Hand-over after the visit to a group of teaching and water-testing laboratories.

They need a 9 L carboy with a spigot, to store water, buffers and other cold solutions and run them off at the shelf edge. Volume is 20,000 a year.

**Place**
- Shelf bays give each one 180 mm of width, 210 mm from front edge to back wall, and 400 mm of height.
- Liquid must fall at least 60 mm clear of the shelf edge.

**Filling and reading**
- The neck takes the 100 mm SP 400 closure already used there: one start, 5 threads per inch. A brush needs an 80 mm opening.
- Staff read the level from outside, in litres and quarts, from 3 to 8, within 5%.

**Carrying**
- One gloved hand carries it full. Allow 80 mm across the palm and 40 mm above the closed neck.
- Full mass is at most 11 kg. It must survive a 300 N snatch.

**Running off**
- From full, a 1 L bottle fills in 20 s at the open spout.
- The control needs no more than half a turn and 20 N, and stays where it is left.
- The outlet takes tubing of 15.9 mm bore, and also of 6.4 and 7.9 mm.
- No drips under its own head, about 3.5 kPa, standing or on its side.

**Care**
- Use runs from a 4 °C cold room to a 60 °C wash, with 70% ethanol and dilute bleach. There is no steam.
- No metal or adhesive may touch the liquid.
- The spigot comes off and apart for cleaning.

The maker moulds plastic labware. This volume carries one cavity per mould, and assembly is by hand.

The designer's answer:

**What the brief fixes**

Nine litres of water weigh 9 kg. With about 0.8 kg of carboy the daily lift is 96 N, and the rare snatch is 300 N, or 150 N at each end of a handle. The liquid pushes with only 3.5 kPa, so the walls are a matter of stiffness. The shelf sets the outline.

**1. A rectangular body with a stepped front**

A round bottle filling the 180 mm bay has about 24,200 mm² inside with a 2.2 mm wall. Nine litres would stand 372 mm high, leaving 28 mm for a neck and cap that need about 46 mm. A rectangle of 146 x 216 mm gives roughly 29,300 mm², or 34.1 mm of height per litre.

A wider plain box could also stand on the shelf, but its whole spigot would stick out unprotected. Here the lower front steps back 30 mm, so only 186 mm stands behind the edge, and the upper body overhangs most of the spigot's joint.

**2. A translucent blown shell**

Natural HDPE takes ethanol, bleach and a 60 °C wash, and the level shows through it. Rotational moulding, at some 20 minutes a cycle, would need 6,700 hours a year from one cavity. Extrusion blow moulding takes minutes at most.

- The wall is 2.2 mm with 14 mm upright corners. Sunken panels 1.5 mm deep stiffen the broad sides.
- The base arches up 2.4 mm between two feet, so that a sagging floor does not make it rock.
- The blow pin sizes the neck to an 89.2 mm bore. This leaves 5.4 mm of wall out to the thread's crest.
- Scale marks stand at 12 mm plus 34.1 mm per litre. The 8 L mark is at 285 mm, just inside the raised front panel. Each mark has its numeral beside it, 9 mm high in separate sunken strokes, because bare marks could be miscounted.
- A warning is pad-printed on the same panel, between the 3 L and 4 quart marks: "Hold under the base until the strap is up and bears the load." The print also names the two scales.

**3. A handle that lies down**

A fixed handle would need 40 mm above a cap that ends at 361 mm. That makes 401 mm before its own thickness, which is too tall. A swinging strap lies on the shoulder and rises only for carrying. Raised, its underside clears the cap by 47 mm.

The strap is half-hard 301 stainless, 17 x 2 mm. A flat strip of 1.21 mm would fail in the middle: with an 80 mm hand, 300 N gives about 150 x (68 − 20) = 7,200 N·mm on a section modulus of 4.15 mm³, or 1,700 MPa against a yield of 760. With its grip embossed into a trough, that strip would have about 7.5 mm³ and see 7,200 / 7.5 = 960 MPa, still over yield, so it could stay bent. At 2 mm even a flat strip has 17 x 2² / 6 = 11.3 mm³ and sees about 640 MPa. The trough raises this modulus to about 25.3 / 1.86 = 13.6 mm³, so the middle sees 7,200 / 13.6 = 530 MPa in the snatch and about 170 MPa at 96 N. The thicker strap is harder to hook.

The strap hooks round two loops blown with the body. They lie flat in the parting plane, so the mould pinches them solid, 4.3 mm thick, about two walls. They must be made wider, and the strap's eyes with them; the width has to be worked out and proved at 300 N.

**4. A separate threaded boss**

Blowing the spigot's thread into the body would save a piece, but its sealing surface would carry a parting seam and an uncontrolled wall. The boss is injection moulded in HDPE and spin-welded over a 24 mm drilled port by a 40 mm flange. No adhesive is wetted.

Its 16 mm nipple takes an O-ring, squeezed about 20%. A lock nut on a 1-1/8 in x 12 thread draws the spigot's face against the boss. The face grips in any direction, so the spout can be set pointing down.

**5. A screw plug for a valve**

A taper cock opens in a quarter turn, but its whole moulded cone must fit, and any shrinkage error leaks. A domed nose in a 90° seat needs only one good circle, 10.6 mm across. A screw also holds any setting.

The thread has a 5 mm lead. In 155° it lifts the nose 5 x 155 / 360 = 2.15 mm and opens about 49 mm² at the throat's edge. With a full head of about 0.32 m and a discharge coefficient of 0.5, that is 49 mm² x 2.5 m/s x 0.5 = 61 cm³/s, or 3.7 L/min. A 2.5 mm lead, even at a full half turn, opens 29 mm² and gives 2.2 L/min, short of the 3 L/min needed.

The seat is the shut stop, and a lug on the barrel is the open stop. An O-ring above the inlet keeps the thread dry. The body and plug are PP.

**6. Outlet and tubing**

The spout's 18.5 mm bead stretches 15.9 mm tubing by 16%. A push-in HDPE adapter has two steps for the smaller bores. The spout's axis is 73 mm beyond the shelf edge. The adapter's tip hangs 19 mm below shelf level, so with it fitted the spigot must overhang an edge. Without it the spout ends 4 mm above shelf level.

**7. A cap without a vent**

A vent would leak on its side, so there is none, and the user loosens the cap half a turn to run liquid off. The PP cap presses a 3 mm TPE gasket on the rim by 0.4 mm, or 13%. The skirt stops 2.6 mm above the collar, so all the closing force goes into the gasket.

**Making**

- Container: extrusion blow moulding, parted through neck and loops; warning printed and port drilled afterwards. It asks for an even wall, round corners and shallow relief.
- Boss: injection moulding, two splits for the thread; the nipple lies in a one-piece cavity.
- Cap and lock nut: injection moulding with unscrewing cores.
- Spigot body: injection moulding, with splits outside, an inlet slide and an unscrewing core.
- Plug: injection moulding in a split cavity, with a one-piece cup for the nose and a coring pin.
- Gasket, top disc and adapter: plain injection moulding; snap features are shallow enough to strip.
- Strap: blanked, embossed, hooked and bowed in a die, then twisted in a fixture.
- Bought: two FKM O-rings, 15.54 x 2.62 mm, one size for both places.

**Assembly**

1. Flame the container's front panel and print the warning, drill the port, spin-weld the boss and leak-test.
2. Hang the strap's hooks in the loops and pinch them shut.
3. Roll an O-ring onto the plug and snap on the top disc.
4. Snap the nut over the spigot body's shoulder, press in the inlet O-ring and screw in the plug, easing the lever once over the lug.
5. Push the spigot on, point it down and tighten the nut.
6. Push in the adapter.
7. Stretch the gasket into the cap and screw the cap on.

Steps 5 and 6 are left to the user.

**Check against the brief**

| Target | Verdict |
|---|---|
| 9 L | Met only into the neck: about 9.1 L to the brim, 8.8 L to the shoulder (estimates). Headspace is small |
| Bay 180 x 210 x 400 mm | Met with the strap down: 159 mm wide, 186 mm behind the edge, 361 mm high. Raised, the strap reaches 412 mm, so the carboy is drawn forward before it is lifted. The strap's rear leg clears the bay only once the weight is past the edge, and a full carboy can tip off. The other hand must therefore hold it under the base until the strap is up and bears the load, and the warning printed on the front says so. The hazard stays open, since the brief gives one hand: the laboratories must still be asked for a second hand or taller bays |
| Outlet 60 mm clear of edge | Met: 73 mm to the spout's axis, 66 mm to the near side of its bore |
| 100 mm SP 400 neck, 80 mm opening | Met: 89.2 mm bore |
| Litre and quart scales within 5% | To be tested: filled walls may bulge by about 0.2 L, and the marks ignore this. Both scales have numerals |
| Hand room 80 x 40 mm | Met: 92 mm trough, 47 mm clear |
| 11 kg full | Met: about 9.8 kg |
| 300 N snatch | Missed on paper: the strap's middle stays below yield, 530 against 760 MPa, but the loops are estimated locally a little over HDPE's yield |
| 1 L in 20 s | To be tested: about 16 s worked, cap loosened |
| Half a turn, 20 N, stays put | 155° met; force to be tested, estimated at up to 18 N; the thread holds the setting |
| Tubing 15.9, 6.4, 7.9 mm | Met: largest diameters 18.5, 7.4 and 9.0 mm |
| No drips, upright or on its side | To be tested |
| 4 to 60 °C, ethanol, bleach | Plastics and rubbers suit; to be tested when full and warm. Bleach can pit the 301 strap, which has to be tried in it too. The printed warning is to be tested in ethanol, bleach and the wash. The program's wider range, −20 to 80 °C, is also untested |
| No wetted metal or adhesive | Met: the liquid touches only HDPE, PP, TPE and FKM |
| Spigot comes off and apart | Met: off by the nut; the lever's tip is then lifted over the lug |
| 20,000 a year, one cavity, hand assembly | Suited by process; not costed |

Two trade-offs remain. The outlet's bore starts about 25 mm above the shelf, so roughly half a litre stays behind unless the carboy is tipped. Through the adapter's 4.2 mm tip the flow is at most 13.9 mm² x 2.6 m/s = 36 cm³/s, or 2.2 L/min.

The model that follows doesn't yet have the wider loops, nor the strap's eyes to suit them. They hold up its release, because a full carboy could fall. The printed warning and scale names aren't in the model yet either.

design.py (build123d, millimetres) builds the pieces and their assembly, and ends with product, the parts list, where each made piece names the folder of its shop programs. Its other words: bodies: what moves as one, the first standing still; joins: how the copies of a body hold; joints: a tree, each at 0 in the pose drawn; after: joints that move first; holds_by: the pair that keeps a setting, or hand, or load; stops: copies that meet at the end of a range; order: each copy with the way it comes from, and how far; show: about six seconds of the product at work; set: formed after fitting; comes_out: pulls right out; slack: loose by nature, but captive; edge: stands at a table's edge; yearly: how many are made in a year; spec: the ratings, loads, sizes and flows of such a product; turn: leaves its place by turning; fills: oil, gas, sand, potting or vacuum in a vessel, not drawn.

FILE: design.py
"""Rectangular 9 L HDPE carboy with a screw-plug spigot."""
from math import cos, radians, sin, sqrt, tan

from build123d import *


# Container
WIDTH, DEPTH, SHOULDER_Z, SHOULDER_CROWN_R = 146, 216, 315, 900
WALL = 2.2
CORNER_R, SHOULDER_R, HEEL_R = 14, 13, 8
STEP_Y, STEP_Z, STEP_RISE = -78, 63, 15
ARCH, FOOT_L = 2.4, 25  # the pushed-up base runs out to both sides
COLLAR_D, COLLAR_Z = 114, 335.5
NECK_D, NECK_PITCH, NECK_TOP = 100, 25.4 / 5, 352  # 100 mm closure, SP 400 buttress thread: one start, 1.5 deep
LIP_D, NECK_BORE, RIM_Z = 94, 89.2, 355.5  # the blow pin presses the unstretched parison into a thick neck
LOOP_W, LOOP_T, LOOP_R, LOOP_Y, PIVOT_Z = 10, 4.3, 7, 84.5, 326  # flat, so that the mould pinches the loops solid
LOOP_ROOT_R, CREASE = 3, 2.5  # the pinch leaves a dimple inside the wall
RELIEF, MEDAL_D, MEDAL_Z = 1.5, 54, 78
FLASK = [(24, 22), (65, 55), (13, 190)]
FUNNEL = [(37, 203), (46, 247)]
FLANK = [(70, 92), (88, 92), (88, 284), (70, 284), (45, 198), (25, 188)]
PANEL_W, PANEL_H, PANEL_Z, PANEL_RISE = 75, 192, 191, 0.6
LITRE_Z, LITRE_RISE, QUART = 12, 34.1, 0.946  # n litres stand at LITRE_Z + n x LITRE_RISE
STROKES = [(0, 4), (0, 0), (0, -4), (-2.5, 2), (-2.5, -2), (2.5, 2), (2.5, -2)]  # of a numeral: three level, four upright
NUMERALS = {3: (0, 1, 2, 5, 6), 4: (1, 3, 5, 6), 5: (0, 1, 2, 3, 6), 6: (0, 1, 2, 3, 4, 6), 7: (0, 5, 6), 8: (0, 1, 2, 3, 4, 5, 6)}

BOSS_Z, BOSS_FOOT_D, BOSS_FOOT = 31, 40, 4
BOSS_D, BOSS_PITCH, BOSS_L = 28.575, 25.4 / 12, 20  # 1-1/8 in x 12 UNF
PORT_D, BOSS_BORE, BORE_D = 24, 20, 11.5
NIPPLE_D, NIPPLE_L, SNAP_D = 16, 9, 16.5  # the O-ring snaps over a bead of SNAP_D

# Cap and gasket
CAP_D, CAP_H, CROWN, CAP_RIBS = 106.5, 23, 3, 120
GASKET_ID, GASKET_OD, GASKET_T, GASKET_SQUEEZE = 84, 96, 3, 0.4  # 40 Shore A
GASKET_STRETCH, GASKET_BARB = 1.025, 0.2  # over a barbed ring under the crown
CAP_Z = RIM_Z + GASKET_T - GASKET_SQUEEZE + CROWN - CAP_H

# Strap, lying along -x from its pivot
STRAP_W, STRAP_T, STRAP_REST = 17, 2, 6.5  # half-hard strip of one width throughout
LEG_Y, REACH, BOW_R = 68, 85, 16
TWIST_X, TWIST_L = -19, 34
EYE_R, EYE_X, EYE_ANGLE, EYE_TAIL, KINK_R = 8.4, -2, 35, 8, 6
GRIP_L, GRIP_W, GRIP_R, GRIP_DEPTH = 92, 9, 3, 1.4  # the floor of the trough, which is embossed between flat rims

# Spigot body, about the crossing of its barrel and inlet
TAP_Y = -151
BARREL_D, BARREL_TOP, BARREL_FOOT_D = 31.5, 32.5, 26
SPOUT_D, BEAD_D, SPOUT_END = 17.5, 18.5, -27  # for tubing of 5/8 in bore
SOCKET_D, SOCKET_L = 13, 13  # takes the adapter
WAIST_D, WAIST_Z, RECESS_D, RECESS_Z = 12.15, 8.5, 12.3, 9.8  # the adapter's ring clicks through the waist into the recess
CHAMBER_D, THROAT_D, SEAT_APEX = 20, 9.5, -16  # 90 degree seat
INLET_D, INLET_NECK_D, INLET_END = 23.4, 17, STEP_Y - BOSS_L - TAP_Y
GLAND_D, GLAND_L = 20.2, 3.8  # smaller than the O-ring, which sticks in it
CATCH_D, CATCH_Y = 25.5, 36  # the shoulder that the nut bears on
LUG_X, LUG_R, LUG_TOP, LUG_H = 9, 8.6, 28.8, 5  # the lever's stop, a quarter round about x = LUG_X; one turn higher the blade passes over it

# Plug, about the same point, with its lever along +x
HEAD_D, HEAD_TOP, DISC_D, DISC_H = 25, 39, 25.6, 3.6
PLUG_D, PLUG_PITCH, PLUG_THREAD_Z = 24, 5, 18  # round thread, one start, 1.3 deep; it catches with the lever opposite the lug
NOSE_R, NOSE_TOP = 7.5, 7
STUB_D, STUB_H, BARB = 22, 2.4, 0.5  # the top disc snaps over it
NOSE_Z = SEAT_APEX + NOSE_R * sqrt(2)
RING_ID, CORD = 15.54, 2.62  # O-ring AS568-114
GROOVE_D, GROOVE_W, GROOVE_Z = 16, 3.5, 10.2
LEVER_L, ARM_T, BLADE_X, BLADE_T, BLADE_FOOT = 45, 3.2, 16.3, 4, 22
FLEX_X, FLEX_Z = 19.5, 33  # the blade is notched under the arm, which bends there to lift it over the lug
LEVER_SHUT, LEVER_SWING, BEVEL_L = 195, 155, 2
LEVER_OPEN = LEVER_SHUT + LEVER_SWING
STOP_Y = (BLADE_X + BEVEL_L) * sin(radians(LEVER_OPEN)) + BLADE_T / 2 * cos(radians(LEVER_OPEN))

# Lock nut, from its open end
NUT_D, NUT_L, NUT_RIBBED, NUT_RIBS = 37, 34, 17, 48
NUT_AF, NUT_HEX_L, NUT_SLOTS, SLOT_L = 31.5, 11, 6, 13
NUT_BORE, NUT_LIP, NUT_THREAD_L = 25.8, 3, 15
NUT_Y = TAP_Y + CATCH_Y + NUT_L - NUT_LIP

# Adapter, from the top of its tab
TAB, TAB_T, TIP_Z = 19, 2, -23
SHANK_L, SHANK_WALL, SHANK_PLAY = 10.5, 0.8, 0.2
SEAL_GRIP = 0.2  # the ring on the shank's springy end is so much larger than the recess

UP = (Align.CENTER, Align.CENTER, Align.MIN)


def both_sides(half):
    return half + [(-u, v) for u, v in reversed(half)]


def circles(part, d):
    return part.edges().filter_by(GeomType.CIRCLE).filter_by(lambda edge: edge.is_closed and abs(2 * edge.radius - d) < 0.01)


def hull(inset=0, top=RIM_Z):
    """The container's outside, or with inset = WALL the room in it."""
    side, half, slope = WIDTH / 2 - inset, DEPTH / 2, inset * tan(radians(22.5))
    with BuildPart() as part:
        # Body with a stepped front and a crowned shoulder
        with BuildSketch(Plane.YZ) as profile:
            Polygon((STEP_Y, 0), (half, 0), (half, RIM_Z), (-half, RIM_Z), (-half, STEP_Z + STEP_RISE), (STEP_Y, STEP_Z), align=None)
            offset(amount=-inset, kind=Kind.INTERSECTION)
            fillet(profile.vertices().sort_by(Axis.Y)[3], CORNER_R + 1 - inset)
            fillet(profile.vertices().sort_by(Axis.Y)[2], 5 + inset)
        extrude(amount=side, both=True)
        fillet(part.faces().filter_by(Axis.X).edges().filter_by(Axis.Y, reverse=True), CORNER_R - inset)
        with Locations((0, 0, SHOULDER_Z - SHOULDER_CROWN_R)):
            Sphere(SHOULDER_CROWN_R - inset, rotation=(0, 90, 0), mode=Mode.INTERSECT)
        fillet(part.faces().sort_by(Axis.Z)[-1].edges(), SHOULDER_R - inset)
        fillet(part.faces().sort_by(Axis.Z)[0].edges(), HEEL_R - inset)

        # Arch that leaves the floor room to sag between two feet
        with BuildSketch(Plane.YZ):
            with BuildLine():
                arch = SagittaArc((STEP_Y + FOOT_L, inset), (half - FOOT_L, inset), ARCH)
                Line(arch @ 0, arch @ 1)
            make_face()
        extrude(amount=side, both=True, mode=Mode.SUBTRACT)

        # Collar, threaded neck and lip
        with BuildSketch(Plane.XZ) as neck:
            Polygon(*both_sides([(COLLAR_D / 2, SHOULDER_Z - 10 - inset), (COLLAR_D / 2, COLLAR_Z - 1), (NECK_D / 2 + 1.5, COLLAR_Z), (NECK_D / 2, COLLAR_Z + 1.5),
                                 (NECK_D / 2, NECK_TOP), (LIP_D / 2, NECK_TOP + 2), (LIP_D / 2, top + inset)]), align=None)
            fillet(neck.vertices().group_by(Axis.Y)[1], 5)
            offset(amount=-inset)
            if inset:
                Polygon((NECK_BORE / 2, top + inset), (NECK_BORE / 2, COLLAR_Z + 4.5), (NECK_D / 2, COLLAR_Z - 1), (NECK_D / 2, top + inset), align=None, mode=Mode.SUBTRACT)
            split(bisect_by=Plane.YZ)
        revolve(axis=Axis.Z)
        fillet(circles(part, COLLAR_D - 2 * inset).sort_by(Axis.Z)[0], 2 + inset)

        # Solid loops for the strap, with a dimple behind each root
        for way in (-1, 1):
            if inset:
                ray = Vector(0, way * LOOP_Y, sqrt((SHOULDER_CROWN_R - inset) ** 2 - LOOP_Y ** 2))
                shoulder = Plane(ray + (0, 0, SHOULDER_Z - SHOULDER_CROWN_R), (1, 0, 0), ray)
                collar = Plane((0, way * (COLLAR_D / 2 - inset), PIVOT_Z), (1, 0, 0), (0, way, 0))
                for wall in (shoulder, collar):
                    with BuildSketch(wall.offset(CREASE)):
                        SlotOverall(LOOP_T, 0.4, rotation=90)
                    extrude(amount=-CREASE - 1.5, taper=-50)
            else:
                with BuildLine(Plane.YZ) as path:
                    FilletPolyline((way * NECK_D / 2, PIVOT_Z), (way * LOOP_Y, PIVOT_Z), (way * LOOP_Y, SHOULDER_Z - 10), radius=LOOP_R)
                with BuildSketch(Plane.XZ.offset(-way * NECK_D / 2)):
                    with Locations((0, PIVOT_Z)):
                        SlotOverall(LOOP_W, LOOP_T, rotation=90)
                sweep(path=path.wire())
                fillet(part.edges(Select.NEW), LOOP_ROOT_R)

        # Sunk panels that stiffen the broad sides, and a medallion
        for way in (-1, 1):
            with BuildSketch(Plane.YZ.offset(way * side)) as panels:
                Polygon(*both_sides(FLASK), align=None)
                fillet(panels.vertices().filter_by_position(Axis.Y, 0, MEDAL_Z), 25)
                for points in (both_sides(FUNNEL), FLANK, [(-y, z) for y, z in reversed(FLANK)]):
                    Polygon(*points, align=None)
                fillet(panels.vertices().filter_by_position(Axis.Y, MEDAL_Z, RIM_Z), 6)
                offset(amount=slope)
            extrude(amount=RELIEF, dir=(-way, 0, 0), taper=45, mode=Mode.SUBTRACT)
            with Locations(Plane((way * (side - RELIEF), 0, MEDAL_Z), z_dir=(way, 0, 0))):
                Cone(MEDAL_D / 2 - slope, MEDAL_D / 2 - slope - RELIEF, RELIEF, align=UP)

        # Raised panel for the scales
        with BuildSketch(Plane.XZ.offset(half - inset)):
            with Locations((0, PANEL_Z)):
                Rectangle(PANEL_W - 2 * slope, PANEL_H - 2 * slope)
        extrude(amount=PANEL_RISE, taper=45)

        if not inset:
            # Ticks: quarts on the left, litres on the right, every fourth one long
            with BuildSketch(Plane.XZ.offset(half + PANEL_RISE)):
                for way, unit in ((-1, QUART), (1, 1)):
                    for n in range(3, 9):
                        length = 11 if n % 4 else 18
                        with Locations((way * (6 + length / 2), LITRE_Z + n * unit * LITRE_RISE)):
                            Rectangle(length, 1.4)
                        # The numeral hangs from the height of its tick
                        for u, v in [STROKES[k] for k in NUMERALS[n]]:
                            with Locations((way * (11 + length) + u, LITRE_Z + n * unit * LITRE_RISE - 4 + v)):
                                Rectangle(*((1.2, 3.2) if u else (2.6, 1.2)))
            extrude(amount=-0.3, taper=45, mode=Mode.SUBTRACT)

            # Pinch-off seam above the boss
            with BuildSketch(Plane.XZ.offset(-STEP_Y)):
                with Locations((0, BOSS_Z + BOSS_FOOT_D / 2 + 1)):
                    Rectangle(1.6, 10, align=UP[1:])
            extrude(amount=0.3, taper=45)
    return part.part


def make_container():
    with BuildPart() as part:
        add(hull())
        add(hull(WALL), mode=Mode.SUBTRACT)
        with Locations(Plane.XZ.offset(-STEP_Y) * Pos(0, BOSS_Z)):
            Hole(PORT_D / 2, 2 * WALL)
    return part.part


def boss_bore():
    """Narrows from the container to the nipple"""
    wide, narrow, tip = BOSS_BORE / 2, BORE_D / 2, BOSS_L + NIPPLE_L
    with BuildPart() as part:
        with BuildSketch(Plane.XZ):
            Polygon((0, -WALL), (wide + 0.3, -WALL), (wide, BOSS_L - 5), (narrow + 0.2, BOSS_L - 2), (narrow, tip), (0, tip), align=None)
        revolve(axis=Axis.Z)
    return part.part


def make_boss():
    port, foot, r, nipple, bead, tip = PORT_D / 2, BOSS_FOOT_D / 2, BOSS_D / 2, NIPPLE_D / 2, SNAP_D / 2, BOSS_L + NIPPLE_L
    with BuildPart() as part:
        with BuildSketch(Plane.XZ) as outline:
            Polygon((0, -WALL), (port, -WALL), (port, 0), (foot, 0), (foot, BOSS_FOOT - 0.2), (r, BOSS_FOOT),  # pilot and welding flange
                    (r, BOSS_L - 1), (r - 1, BOSS_L), (nipple + 0.03, BOSS_L),
                    (nipple - 0.03, tip - 5), (bead, tip - 4), (bead - 0.02, tip - 2), (nipple - 0.6, tip), (0, tip), align=None)
            for corner in ((foot, BOSS_FOOT), (r, BOSS_FOOT), (nipple, BOSS_L)):
                fillet(outline.vertices().sort_by_distance(corner)[0], 1)
        revolve(axis=Axis.Z)
        add(boss_bore(), mode=Mode.SUBTRACT)
    return part.part


def make_cap():
    r, bore, ceiling, ring = CAP_D / 2, NECK_D / 2, CAP_H - CROWN, GASKET_STRETCH * GASKET_ID / 2
    under, barb = ceiling - GASKET_T, ring + GASKET_BARB
    with BuildPart() as part:
        with BuildSketch(Plane.XZ) as outline:
            Polygon((bore + 0.8, 0), (r + 1, 0), (r + 1, 2), (r + 0.2, 2.5), (r - 0.1, CAP_H), (0, CAP_H), (0, ceiling),
                    (ring - 1.7, ceiling), (ring - 1.4, under - 1.5), (ring - 0.4, under - 1.5),  # ring that stretches the gasket
                    (barb, under - 0.7), (barb, under - 0.2), (ring, under), (ring, ceiling - 0.8), (barb, ceiling),  # barb under the gasket
                    (bore, ceiling), (bore, 0.8), align=None)
            fillet(outline.vertices().group_by(Axis.Y)[-1].sort_by(Axis.X)[-1], 2)
            fillet(outline.vertices().sort_by_distance((bore, ceiling))[0], 0.9)
            fillet(outline.vertices().sort_by_distance((ring - 1.7, ceiling))[0], 0.9)
        revolve(axis=Axis.Z)
        with Locations((0, 0, 2)), PolarLocations(r, CAP_RIBS):
            Cone(0.9, 0.7, CAP_H - 5, align=UP)
    return part.part


def make_gasket():
    with BuildPart() as part:
        with BuildSketch():
            Circle(GASKET_OD / 2)
            Circle(GASKET_ID / 2, mode=Mode.SUBTRACT)
        extrude(amount=GASKET_T)
    return part.part


def grip():
    """The strap's straight middle, pressed into a trough whose back lies on the fingers."""
    with BuildPart() as part:
        with Locations((-REACH, 0, 0)):
            Box(STRAP_T, 2 * (LEG_Y - BOW_R), STRAP_W)
        for way, mode in ((1, Mode.ADD), (-1, Mode.SUBTRACT)):
            with BuildSketch(Plane.YZ.offset(way * STRAP_T / 2 - REACH)):
                RectangleRounded(GRIP_L, GRIP_W, GRIP_R)
                offset(amount=GRIP_DEPTH)
            extrude(amount=GRIP_DEPTH, taper=45, mode=mode)
    return part.part


def eye_line():
    """The middle line of the pear-shaped eye."""
    a = radians(EYE_ANGLE)
    top, bottom = [(EYE_X - EYE_R * sin(a), way * EYE_R * cos(a)) for way in (1, -1)]
    with BuildLine() as line:
        FilletPolyline((TWIST_X, 0), (EYE_X - EYE_R / sin(a), 0), top, radius=KINK_R)
        ThreePointArc(top, (EYE_X + EYE_R, 0), bottom)
        PolarLine(bottom, EYE_TAIL, 180 - EYE_ANGLE)
    return line.wire()


def make_strap():
    with BuildPart() as part:
        # Eye
        with BuildSketch(Plane.XZ.offset(LEG_Y)):
            trace(eye_line(), STRAP_T)
        extrude(amount=STRAP_W / 2, both=True)

        # Quarter twist, eased at both ends
        for k in range(9):
            with BuildSketch(Plane.YZ.offset(TWIST_X - TWIST_L * k / 8)):
                with Locations((-LEG_Y, 0)):
                    Rectangle(STRAP_W, STRAP_T, rotation=45 * (cos(radians(180 * k / 8)) - 1))
        loft()

        # Bow
        with BuildSketch():
            with BuildLine():
                bow = JernArc((-REACH, BOW_R - LEG_Y), (0, -1), BOW_R, 90)
                Line(bow @ 1, (TWIST_X - TWIST_L, -LEG_Y))
            trace(line_width=STRAP_T)
        extrude(amount=STRAP_W / 2, both=True)
        mirror(about=Plane.XZ)
        add(grip())
    return part.part


def barrel_bore():
    """Adapter socket, seat, seal bore and thread"""
    chamber, throat = CHAMBER_D / 2, THROAT_D / 2
    with BuildPart() as part:
        with BuildSketch(Plane.XZ):
            Polygon((0, SPOUT_END), (SOCKET_D / 2, SPOUT_END), (WAIST_D / 2, SPOUT_END + WAIST_Z), (RECESS_D / 2, SPOUT_END + RECESS_Z),
                    (RECESS_D / 2, SPOUT_END + SHANK_L + 0.5), (WAIST_D / 2 - 0.2, SPOUT_END + SOCKET_L),
                    (throat, SEAT_APEX + throat - 1), (throat, SEAT_APEX + throat), (chamber, SEAT_APEX + chamber),
                    (chamber + 0.2, PLUG_THREAD_Z - 3.5), (PLUG_D / 2, PLUG_THREAD_Z - 1), (PLUG_D / 2, BARREL_TOP), (0, BARREL_TOP), align=None)
        revolve(axis=Axis.Z)
    return part.part


def inlet_bore():
    """Passage, socket for the nipple and gland of the O-ring"""
    socket, gland, floor = SNAP_D / 2 + 0.1, GLAND_D / 2, INLET_END - GLAND_L
    with BuildPart() as part:
        with BuildSketch():
            Polygon((0, 0), (BORE_D / 2 - 0.2, 0), (BORE_D / 2, 17), (socket - 0.25, 22), (socket, floor),
                    (gland, floor), (gland, INLET_END - 0.8), (gland + 0.45, INLET_END), (0, INLET_END), align=None)
        revolve(axis=Axis.Y)
    return part.part


def make_spigot_body():
    spout, inlet = SPOUT_D / 2, INLET_D / 2
    with BuildPart() as part:
        # Beaded spout and barrel
        with BuildSketch(Plane.XZ) as outline:
            Polygon((0, SPOUT_END), (spout - 0.4, SPOUT_END), (BEAD_D / 2, SPOUT_END + 1.5), (BEAD_D / 2, SPOUT_END + 3), (spout - 0.2, SPOUT_END + 4.5),
                    (spout, -12), (BARREL_FOOT_D / 2, -8.5), (BARREL_D / 2, BARREL_TOP - 4), (BARREL_D / 2, BARREL_TOP), (0, BARREL_TOP), align=None)
            fillet(outline.vertices().filter_by_position(Axis.Y, -9, -8), 3)
            fillet(outline.vertices().group_by(Axis.Y)[-1].sort_by(Axis.X)[-1], 1)
        revolve(axis=Axis.Z)

        # Inlet, with a ramp up to the nut's shoulder
        with BuildSketch():
            Polygon((0, 0), (INLET_NECK_D / 2, 0), (INLET_NECK_D / 2, 16), (inlet, 21), (inlet, CATCH_Y), (CATCH_D / 2, CATCH_Y),
                    (CATCH_D / 2, CATCH_Y + 1.5), (inlet, CATCH_Y + 5), (inlet, INLET_END), (0, INLET_END), align=None)
        revolve(axis=Axis.Y)

        # Lug that stops the lever, with a ramp behind it for putting the plug in
        stop = (LUG_X, STOP_Y, LUG_TOP)
        with BuildSketch(Plane(stop, x_dir=(1, 0, 0), z_dir=(0, -1, 0))):
            Polygon((0, 0), (LUG_R - 0.4, 0), (LUG_R, -LUG_H), (LUG_R - 4, -2 * LUG_H), (0, -2 * LUG_H), align=None)
        revolve(axis=Axis(stop, (0, 0, 1)), revolution_arc=90)
        add([barrel_bore(), inlet_bore()], mode=Mode.SUBTRACT)
    return part.part


def plug_bore():
    """The plug's coring"""
    nose, top = NOSE_R - 2.3, HEAD_TOP + STUB_H
    with BuildPart() as part:
        with BuildSketch(Plane.XZ):
            with BuildLine():
                RadiusArc((0, NOSE_Z - nose), (nose, NOSE_Z), -nose)
                Polyline((nose, NOSE_Z), (nose + 0.6, GROOVE_Z + 2), (PLUG_D / 2 - 4.3, PLUG_THREAD_Z), (PLUG_D / 2 - 4.1, BARREL_TOP),
                         (STUB_D / 2 - 1.6, BARREL_TOP + 3), (STUB_D / 2 - 1.5, top), (0, top), (0, NOSE_Z - nose))
            make_face()
        revolve(axis=Axis.Z)
    return part.part


def make_plug():
    land, root, low, high = CHAMBER_D / 2, GROOVE_D / 2, GROOVE_Z - GROOVE_W / 2, GROOVE_Z + GROOVE_W / 2
    stub, top, arm = STUB_D / 2, HEAD_TOP + STUB_H, HEAD_TOP - 2.5
    with BuildPart() as part:
        # Domed nose, O-ring groove, thread, head and barbed stub
        with BuildSketch(Plane.XZ):
            with BuildLine():
                RadiusArc((0, NOSE_Z - NOSE_R), (NOSE_R, NOSE_Z), -NOSE_R)
                Polyline((NOSE_R, NOSE_Z), (NOSE_R + 0.15, NOSE_TOP - 1.5), (land, NOSE_TOP), (land, low - 0.1), (root, low), (root, high), (land, high + 0.1),
                         (land, PLUG_THREAD_Z - 2), (PLUG_D / 2, PLUG_THREAD_Z), (PLUG_D / 2, BARREL_TOP + 1.2), (HEAD_D / 2, BARREL_TOP + 1.7), (HEAD_D / 2, HEAD_TOP - 0.05),
                         (stub, HEAD_TOP), (stub, HEAD_TOP + 1), (stub + BARB, HEAD_TOP + 1.2), (stub + BARB, top - 0.8), (stub, top), (0, top), (0, NOSE_Z - NOSE_R))
            make_face()
        revolve(axis=Axis.Z)

        # Lever: a tapering arm over a ribbed blade
        for x, half, z in ((7, 9.5, HEAD_TOP - 0.1), (LEVER_L, 2.7, HEAD_TOP - 1.5)):
            with BuildSketch(Plane.YZ.offset(x)):
                with Locations((0, z)):
                    Polygon((0, -ARM_T), (half, 0.15 - ARM_T), (half, -0.15), (0, 0), (-half, -0.15), (-half, 0.15 - ARM_T), align=None)
        loft()
        with BuildPart():
            with BuildSketch(Plane.XZ) as blade:
                Polygon((BLADE_X, BLADE_FOOT), (LEVER_L, BLADE_FOOT - 1), (LEVER_L, arm), (FLEX_X, arm), (FLEX_X, FLEX_Z), (BLADE_X, FLEX_Z - 1), align=None)
                fillet(blade.vertices().sort_by(Axis.Y)[1], 2)
            extrude(amount=BLADE_T / 2, both=True)
            split(bisect_by=Plane((BLADE_X + BEVEL_L, BLADE_T / 2, 0), z_dir=Vector(0, -1).rotate(Axis.Z, -LEVER_OPEN)))  # meets the lug squarely
        with BuildSketch(Plane.XY.offset(arm)):
            with Locations(*[(BLADE_X + 6 + 2.4 * k, 0) for k in range(5)], (LEVER_L - 1.2, 0)):
                SlotOverall(BLADE_T + 1.4, 1.2, rotation=90)
        extrude(amount=BLADE_FOOT + 0.5 - arm)

        # Gusset under the arm that carries the stop's force
        with BuildSketch(Plane.YZ.offset(FLEX_X)):
            Polygon((0, BLADE_FOOT), (0, FLEX_Z - 4), (6.5, FLEX_Z + 2), (6.5, arm), (-6.5, arm), (-6.5, FLEX_Z - 3), align=None)
        extrude(amount=ARM_T + 1)
        add(plug_bore(), mode=Mode.SUBTRACT)
    return part.part


def make_top_disc():
    bead, bore = STUB_D / 2 + 0.1, STUB_D / 2 + BARB + 0.05
    with BuildPart() as part:
        with BuildSketch(Plane.XZ) as outline:
            Polygon((0, STUB_H), (bore, STUB_H), (bore, 1.2), (bead, 1), (bead, 0.6), (bore, 0),  # snap bead
                    (DISC_D / 2, 0), (DISC_D / 2 - 0.05, DISC_H), (0, DISC_H), align=None)
            fillet(outline.vertices().group_by(Axis.Y)[-1].sort_by(Axis.X)[-1], 0.6)
        revolve(axis=Axis.Z)
    return part.part


def nut_bore():
    """Thread, and the lip that snaps behind the spigot's shoulder"""
    bore, lip = NUT_BORE / 2, INLET_D / 2 + 0.1
    with BuildPart() as part:
        with BuildSketch(Plane.XZ):
            Polygon((0, 0), (BOSS_D / 2 + 0.6, 0), (BOSS_D / 2, 0.6), (BOSS_D / 2, NUT_THREAD_L), (bore + 0.2, NUT_THREAD_L + 1), (bore, NUT_L - NUT_LIP),
                    (lip, NUT_L - NUT_LIP), (lip, NUT_L - 1.8), (lip + 1, NUT_L), (0, NUT_L), align=None)
        revolve(axis=Axis.Z)
    return part.part


def make_lock_nut():
    r, bore, collar_z = NUT_D / 2, NUT_BORE / 2, NUT_RIBBED + NUT_HEX_L
    with BuildPart() as part:
        # Ribbed grip, hexagon and collar
        Cone(r, r - 0.3, NUT_RIBBED, align=UP)
        with PolarLocations(r - 0.1, NUT_RIBS):
            Cone(0.75, 0.55, NUT_RIBBED - 1, align=UP)
        with BuildSketch(Plane.XY.offset(NUT_RIBBED)):
            RegularPolygon(NUT_AF / 2, 6, major_radius=False, rotation=30)
        extrude(amount=NUT_HEX_L, taper=1)
        with Locations((0, 0, collar_z)):
            Cone(NUT_AF / 2 - 0.25, NUT_AF / 2 - 0.4, NUT_L - collar_z, align=UP)
        add(nut_bore(), mode=Mode.SUBTRACT)

        # Slots that part the collar into spring fingers
        with BuildSketch(Plane.XY.offset(NUT_L)):
            with PolarLocations(bore, NUT_SLOTS):
                Rectangle(7, 2.4)
        extrude(amount=-SLOT_L, taper=2, mode=Mode.SUBTRACT)
    return part.part


def adapter_bore():
    """Narrows toward the tip"""
    bore = (WAIST_D - SHANK_PLAY) / 2 - SHANK_WALL
    with BuildPart() as part:
        with BuildSketch(Plane.XZ):
            Polygon((0, TIP_Z), (2.1, TIP_Z), (2.8, -TAB_T), (bore - 0.15, 1), (bore, SHANK_L), (0, SHANK_L), align=None)
        revolve(axis=Axis.Z)
    return part.part


def make_adapter():
    root, waist, seal = (SOCKET_D - SHANK_PLAY) / 2, (WAIST_D - SHANK_PLAY) / 2, (RECESS_D + SEAL_GRIP) / 2
    with BuildPart() as part:
        with BuildSketch():
            RectangleRounded(TAB, TAB, 2)
        extrude(amount=-TAB_T)
        with BuildSketch(Plane.XZ):
            Polygon((0, TIP_Z), (3.1, TIP_Z), (3.6, TIP_Z + 4), (3.7, TIP_Z + 8),  # for tubing of 1/4 in bore
                    (4.2, TIP_Z + 9), (4.35, TIP_Z + 14), (4.5, -TAB_T),  # for tubing of 5/16 in bore
                    (root, -TAB_T), (root, 0), (waist, WAIST_Z - 1),
                    (waist, SHANK_L - 1.5), (seal, SHANK_L - 0.6), (seal, SHANK_L - 0.3), (waist + 0.1, SHANK_L), (0, SHANK_L), align=None)
        revolve(axis=Axis.Z)
        add(adapter_bore(), mode=Mode.SUBTRACT)
    return part.part


def make_o_ring():
    with BuildPart() as part:
        Torus((RING_ID + CORD) / 2, CORD / 2)
    return part.part


def point(place, x=0, y=0, z=0):
    return (place * Pos(x, y, z)).position


def thread(male, d, pitch, start, end):
    return [{"male": male, "d": d, "pitch": pitch, "from": [0, 0, start], "to": [0, 0, end]}]


THREADS = {
    "Container": thread(True, NECK_D, NECK_PITCH, COLLAR_Z + 1.5, NECK_TOP),
    "Cap": thread(False, NECK_D, NECK_PITCH, 0, CAP_H - CROWN - 1),
    "Boss": thread(True, BOSS_D, BOSS_PITCH, BOSS_FOOT + 1, BOSS_L - 1),
    "Lock nut": thread(False, BOSS_D, BOSS_PITCH, 0, NUT_THREAD_L),
    "Plug": thread(True, PLUG_D, PLUG_PITCH, PLUG_THREAD_Z, BARREL_TOP + 1),
    "Spigot body": thread(False, PLUG_D, PLUG_PITCH, PLUG_THREAD_Z - 1, BARREL_TOP),
}

# The nozzle hangs past the bench's edge and is the lowest point; the base stands on the bench, BENCH_Z above it
BENCH_Z = -(BOSS_Z + SPOUT_END + TIP_Z)
BASE = Location((0, 0, BENCH_Z))
CAP = BASE * Pos(0, 0, CAP_Z)
HANDLE = BASE * Location((0, 0, PIVOT_Z), (0, -STRAP_REST, 0))
BOSS = BASE * Location((0, STEP_Y, BOSS_Z), (90, 0, 0))
NUT = BASE * Location((0, NUT_Y, BOSS_Z), (90, 0, 0))
TAP = BASE * Pos(0, TAP_Y, BOSS_Z)
LEVER = TAP * Rot(0, 0, LEVER_SHUT)
ADAPTER = TAP * Pos(0, 0, SPOUT_END)

if __name__ == "__main__":
    o_ring = make_o_ring()
    assembly = Compound(children=[
        BASE * make_container(),  # Container-1
        BOSS * make_boss(),  # Boss-1
        CAP * make_cap(),  # Cap-1
        CAP * Pos(0, 0, CAP_H - CROWN - GASKET_T) * make_gasket(),  # Gasket-1
        HANDLE * make_strap(),  # Strap-1
        TAP * make_spigot_body(),  # Spigot body-1
        NUT * make_lock_nut(),  # Lock nut-1
        TAP * Location((0, INLET_END - GLAND_L / 2, 0), (90, 0, 0)) * o_ring,  # O-ring-1
        LEVER * make_plug(),  # Plug-1
        LEVER * Pos(0, 0, GROOVE_Z) * o_ring,  # O-ring-2
        LEVER * Pos(0, 0, HEAD_TOP) * make_top_disc(),  # Top disc-1
        ADAPTER * make_adapter(),  # Adapter-1
    ])

CAP_OFF, NUT_OFF, SPIGOT_OFF, ADAPTER_OFF = 2.75 * 360, 6.5 * 360, NIPPLE_L + 1, SHANK_L + 1
STRAP_UP, STRAP_SWING = 90 + STRAP_REST, 180 + 2 * STRAP_REST
AT_CAP, AT_NUT = point(CAP, x=CAP_D / 2, z=CAP_H / 2), point(NUT, x=NUT_D / 2, z=NUT_RIBBED / 2)
AT_GRIP, AT_TAB = point(HANDLE, x=-REACH), point(ADAPTER, x=TAB / 2, z=-TAB_T / 2)
AT_LEVER = point(LEVER, LEVER_L - 5, -BLADE_T / 2, BLADE_FOOT + 5)
CAP_RUBS = [["Gasket-1", "Container-1"], ["Cap-1", "Container-1"]]
PLUG_RUBS = [["O-ring-2", "Spigot body-1"], ["Plug-1", "Spigot body-1"]]
NATURAL, WHITE, BLUE = "#dfe6e6 plastic", "white plastic", "#1f4aa0 plastic"

product = {
    "name": "Rectangular 9 L carboy with spigot",
    "yearly": 20000,
    "pieces": {
        "Container": {"folder": "container", "material": "HDPE", "finish": NATURAL, "threads": THREADS["Container"]},
        "Boss": {"folder": "boss", "material": "HDPE", "finish": NATURAL, "threads": THREADS["Boss"]},
        "Cap": {"folder": "cap", "material": "PP", "finish": WHITE, "threads": THREADS["Cap"]},
        "Gasket": {"folder": "gasket", "material": "TPE", "finish": NATURAL},
        "Strap": {"folder": "strap", "material": "stainless spring steel 301", "finish": "stainless steel", "set": True},
        "Spigot body": {"folder": "spigot_body", "material": "PP", "finish": BLUE, "threads": THREADS["Spigot body"]},
        "Lock nut": {"folder": "lock_nut", "material": "PP", "finish": WHITE, "threads": THREADS["Lock nut"]},
        "Plug": {"folder": "plug", "material": "PP", "finish": BLUE, "threads": THREADS["Plug"]},
        "Top disc": {"folder": "top_disc", "material": "PP", "finish": BLUE},
        "Adapter": {"folder": "adapter", "material": "HDPE", "finish": NATURAL},
        "O-ring": {"bought": f"ORING {RING_ID}x{CORD}", "material": "rubber FKM"},
    },
    "bodies": {
        "container": ["Container-1", "Boss-1"],
        "cap": ["Cap-1", "Gasket-1"],
        "handle": ["Strap-1"],
        "spigot": ["Spigot body-1", "O-ring-1"],
        "nut": ["Lock nut-1"],
        "plug": ["Plug-1", "O-ring-2", "Top disc-1"],
        "adapter": ["Adapter-1"],
    },
    # The boss is spin-welded by its flange and pilot
    # The gasket is stretched over its barbed ring
    # The lock nut is also snapped captive on the spigot body and leaves with it, but turns, so it has no join here
    "joins": [["Boss-1", "Container-1", "weld"], ["Gasket-1", "Cap-1", "press"], ["Top disc-1", "Plug-1", "snap"]],
    "joints": [
        {"name": "cap", "type": "screw", "on": "container", "moves": "cap", "at": CAP.position, "axis": [0, 0, 1], "pitch": NECK_PITCH,
         "range": [0, CAP_OFF], "comes_out": True, "holds_by": ["Gasket-1", "Container-1"]},
        {"name": "handle", "type": "hinge", "on": "container", "moves": "handle", "at": HANDLE.position, "axis": [0, 1, 0],
         "range": [0, STRAP_SWING], "slack": True, "holds_by": "hand"},
        {"name": "nut", "type": "screw", "on": "container", "moves": "nut", "at": NUT.position, "axis": [0, -1, 0], "pitch": BOSS_PITCH,
         "range": [0, NUT_OFF], "comes_out": True, "holds_by": ["Lock nut-1", "Spigot body-1"]},
        {"name": "spigot", "type": "turn-slide", "on": "container", "moves": "spigot", "at": point(TAP, y=INLET_END), "axis": [0, -1, 0],
         "range": {"slide": [0, SPIGOT_OFF], "turn": [-180, 180]}, "after": {"nut": NUT_OFF}, "comes_out": True, "holds_by": ["Lock nut-1", "Spigot body-1"]},
        # The range ends at the lug; for cleaning, the lever's tip is lifted 3 mm over it and the plug screws right out
        {"name": "valve", "type": "screw", "on": "spigot", "moves": "plug", "at": TAP.position, "axis": [0, 0, 1], "pitch": PLUG_PITCH,
         "range": [0, LEVER_SWING], "holds_by": ["O-ring-2", "Spigot body-1"]},
        {"name": "adapter", "type": "turn-slide", "on": "spigot", "moves": "adapter", "at": ADAPTER.position, "axis": [0, 0, -1],
         "range": {"slide": [0, ADAPTER_OFF], "turn": [-180, 180]}, "comes_out": True, "holds_by": ["Adapter-1", "Spigot body-1"]},
    ],
    "stops": [
        {"joint": "handle", "at": 0, "between": ["Strap-1", "Container-1"]},
        {"joint": "handle", "at": STRAP_SWING, "between": ["Strap-1", "Container-1"]},
        {"joint": "nut", "at": 0, "between": ["Lock nut-1", "Spigot body-1"]},
        {"joint": "spigot.slide", "at": 0, "between": ["Spigot body-1", "Boss-1"]},
        {"joint": "valve", "at": 0, "between": ["Plug-1", "Spigot body-1"]},
        {"joint": "valve", "at": LEVER_SWING, "between": ["Plug-1", "Spigot body-1"]},
        {"joint": "adapter.slide", "at": 0, "between": ["Adapter-1", "Spigot body-1"]},
    ],
    # Plug, nut and cap are screwed home along these ways, the lever is eased over its lug, and the user fits spigot and adapter
    "order": [
        {"put": ["Container-1"]},
        {"put": ["Boss-1"], "from": [0, -1, 0], "travel": 10},
        {"put": ["Strap-1"], "from": [0, 0, 1], "travel": 60},
        {"group": "plug", "steps": [
            {"put": ["Plug-1"]},
            {"put": ["O-ring-2"], "from": [0, 0, -1], "travel": 30},
            {"put": ["Top disc-1"], "from": [0, 0, 1], "travel": 10}]},
        {"group": "spigot", "steps": [
            {"put": ["Spigot body-1"]},
            {"put": ["Lock nut-1"], "from": [0, 1, 0], "travel": 25},
            {"put": ["O-ring-1"], "from": [0, 1, 0], "travel": 20},
            {"put": ["@plug"], "from": [0, 0, 1], "travel": 50}]},
        {"put": ["@spigot"], "from": [0, -1, 0], "travel": 30},
        {"put": ["Adapter-1"], "from": [0, 0, -1], "travel": 15},
        {"group": "cap", "steps": [
            {"put": ["Cap-1"]},
            {"put": ["Gasket-1"], "from": [0, 0, -1], "travel": 25}]},
        {"put": ["@cap"], "from": [0, 0, 1], "travel": 25},
    ],
    "show": [
        {"move": {"handle": STRAP_UP}, "seconds": 1},
        {"move": {"handle": 0}, "seconds": 0.8},
        {"move": {"cap": 180}, "seconds": 1},
        {"move": {"valve": LEVER_SWING}, "seconds": 1.4},
        {"move": {"valve": 0}, "seconds": 1.2},
        {"move": {"cap": 0}, "seconds": 0.8},
    ],
    "edge": [0, -1, -STEP_Y],
    "fills": [{"in": "Container-1", "of": "water", "litres": 9}],
    "spec": {
        "wetted": ["Container-1", "Boss-1", "Cap-1", "Gasket-1", "Spigot body-1", "Plug-1", "O-ring-1", "O-ring-2", "Adapter-1"],
        "meets": ["water", "ethanol", "bleach"],
        "range_c": [-20, 80],
        "bar": 0.035,
        "mates": [],
        "flows": [{"of": "water", "bar": 0.035, "in": point(BASE, 0, STEP_Y, BOSS_Z), "out": point(ADAPTER, z=TIP_Z + 2),
                   "open": {"valve": LEVER_SWING}, "shut": {"valve": 0}, "bore": 4}],
        # Three times the full weight on the strap, a thumb's full force on the lever, the cap's closing torque, the liquid's head
        "loads": [
            {"on": "Strap-1", "newtons": 300, "way": [-cos(radians(STRAP_REST)), 0, -sin(radians(STRAP_REST))], "at": AT_GRIP},
            {"joint": "valve", "newtons": 50},
            {"joint": "cap", "newton_metres": 6.5, "at": AT_CAP},
            {"in": "Container-1", "bar": 0.035},
        ],
        "acts": [
            {"act": "push the spigot on the nipple", "joint": "spigot.slide", "from": SPIGOT_OFF, "to": 0, "grip": "Spigot body-1",
             "at": point(TAP, y=-BARREL_FOOT_D / 2), "hold": "Container-1", "by": [["O-ring-1", "Boss-1"]],
             "curve": [[SPIGOT_OFF, 0], [7.5, 2], [5.3, 55], [3.2, 45], [2.5, 18], [2, 28], [0, 28]], "source": "worked"},
            {"act": "tighten the lock nut", "joint": "nut", "from": NUT_OFF, "to": 0, "grip": "Lock nut-1", "at": AT_NUT, "hold": "Spigot body-1",
             "by": [["Lock nut-1", "Boss-1"], ["Lock nut-1", "Spigot body-1"]],
             "curve": [[NUT_OFF, 10], [45, 30], [0, 1500]], "source": "worked"},
            {"act": "screw cap open", "joint": "cap", "from": 0, "to": CAP_OFF, "grip": "Cap-1", "at": AT_CAP, "hold": "Container-1", "by": CAP_RUBS,
             "curve": [[0, 0], [2, 4800], [28, 30], [CAP_OFF, 10]], "source": "closure makers' guidance: removal at 40 to 80% of closing"},
            {"act": "screw cap close", "joint": "cap", "from": CAP_OFF, "to": 0, "grip": "Cap-1", "at": AT_CAP, "hold": "Container-1", "by": CAP_RUBS,
             "curve": [[CAP_OFF, 10], [28, 30], [0, 6500]], "source": "closure makers' guidance: 5.1 to 7.9 N m for 100 mm"},
            {"act": "raise the handle", "joint": "handle", "from": 0, "to": STRAP_UP, "grip": "Strap-1", "at": AT_GRIP, "hold": "Container-1",
             "by": [["Strap-1", "Container-1"]], "curve": [[0, 0.58], [50, 0.41], [STRAP_UP, 0.03]], "source": "worked"},
            {"act": "lift", "mate": "bench", "grip": "Strap-1", "at": AT_GRIP, "by": ["weight"], "curve": [[0, 0], [2, 96], [100, 96]], "source": "worked"},
            {"act": "push the adapter in", "joint": "adapter.slide", "from": ADAPTER_OFF, "to": 0, "grip": "Adapter-1", "at": AT_TAB, "hold": "Spigot body-1",
             "by": [["Adapter-1", "Spigot body-1"]], "curve": [[ADAPTER_OFF, 0], [5, 0.5], [1.7, 48], [1.3, 18], [0, 17]], "source": "worked"},
            {"act": "hose on barb", "mate": "hose", "grip": "Adapter-1", "at": point(ADAPTER, z=TIP_Z), "hold": "Spigot body-1",
             "by": ["hose stretched over the steps"], "curve": [[0, 0], [4, 15], [9, 30], [15, 40]], "source": "worked"},
            {"act": "open the valve", "joint": "valve", "from": 0, "to": LEVER_SWING, "grip": "Plug-1", "at": AT_LEVER, "hold": "Container-1", "by": PLUG_RUBS,
             "curve": [[0, 0], [2, 600], [10, 440], [LEVER_SWING, 440]], "source": "worked"},
            {"act": "shut the valve", "joint": "valve", "from": LEVER_SWING, "to": 0, "grip": "Plug-1", "at": AT_LEVER, "hold": "Container-1", "by": PLUG_RUBS,
             "curve": [[LEVER_SWING, 440], [8, 440], [0, 700]], "source": "worked"},
            {"act": "pull the adapter out", "joint": "adapter.slide", "from": 0, "to": ADAPTER_OFF, "grip": "Adapter-1", "at": AT_TAB, "hold": "Spigot body-1",
             "by": [["Adapter-1", "Spigot body-1"]], "curve": [[0, 0], [0.1, 17], [1.4, 45], [1.8, 19], [5, 0.5], [ADAPTER_OFF, 0]], "source": "worked"},
        ],
    },
}
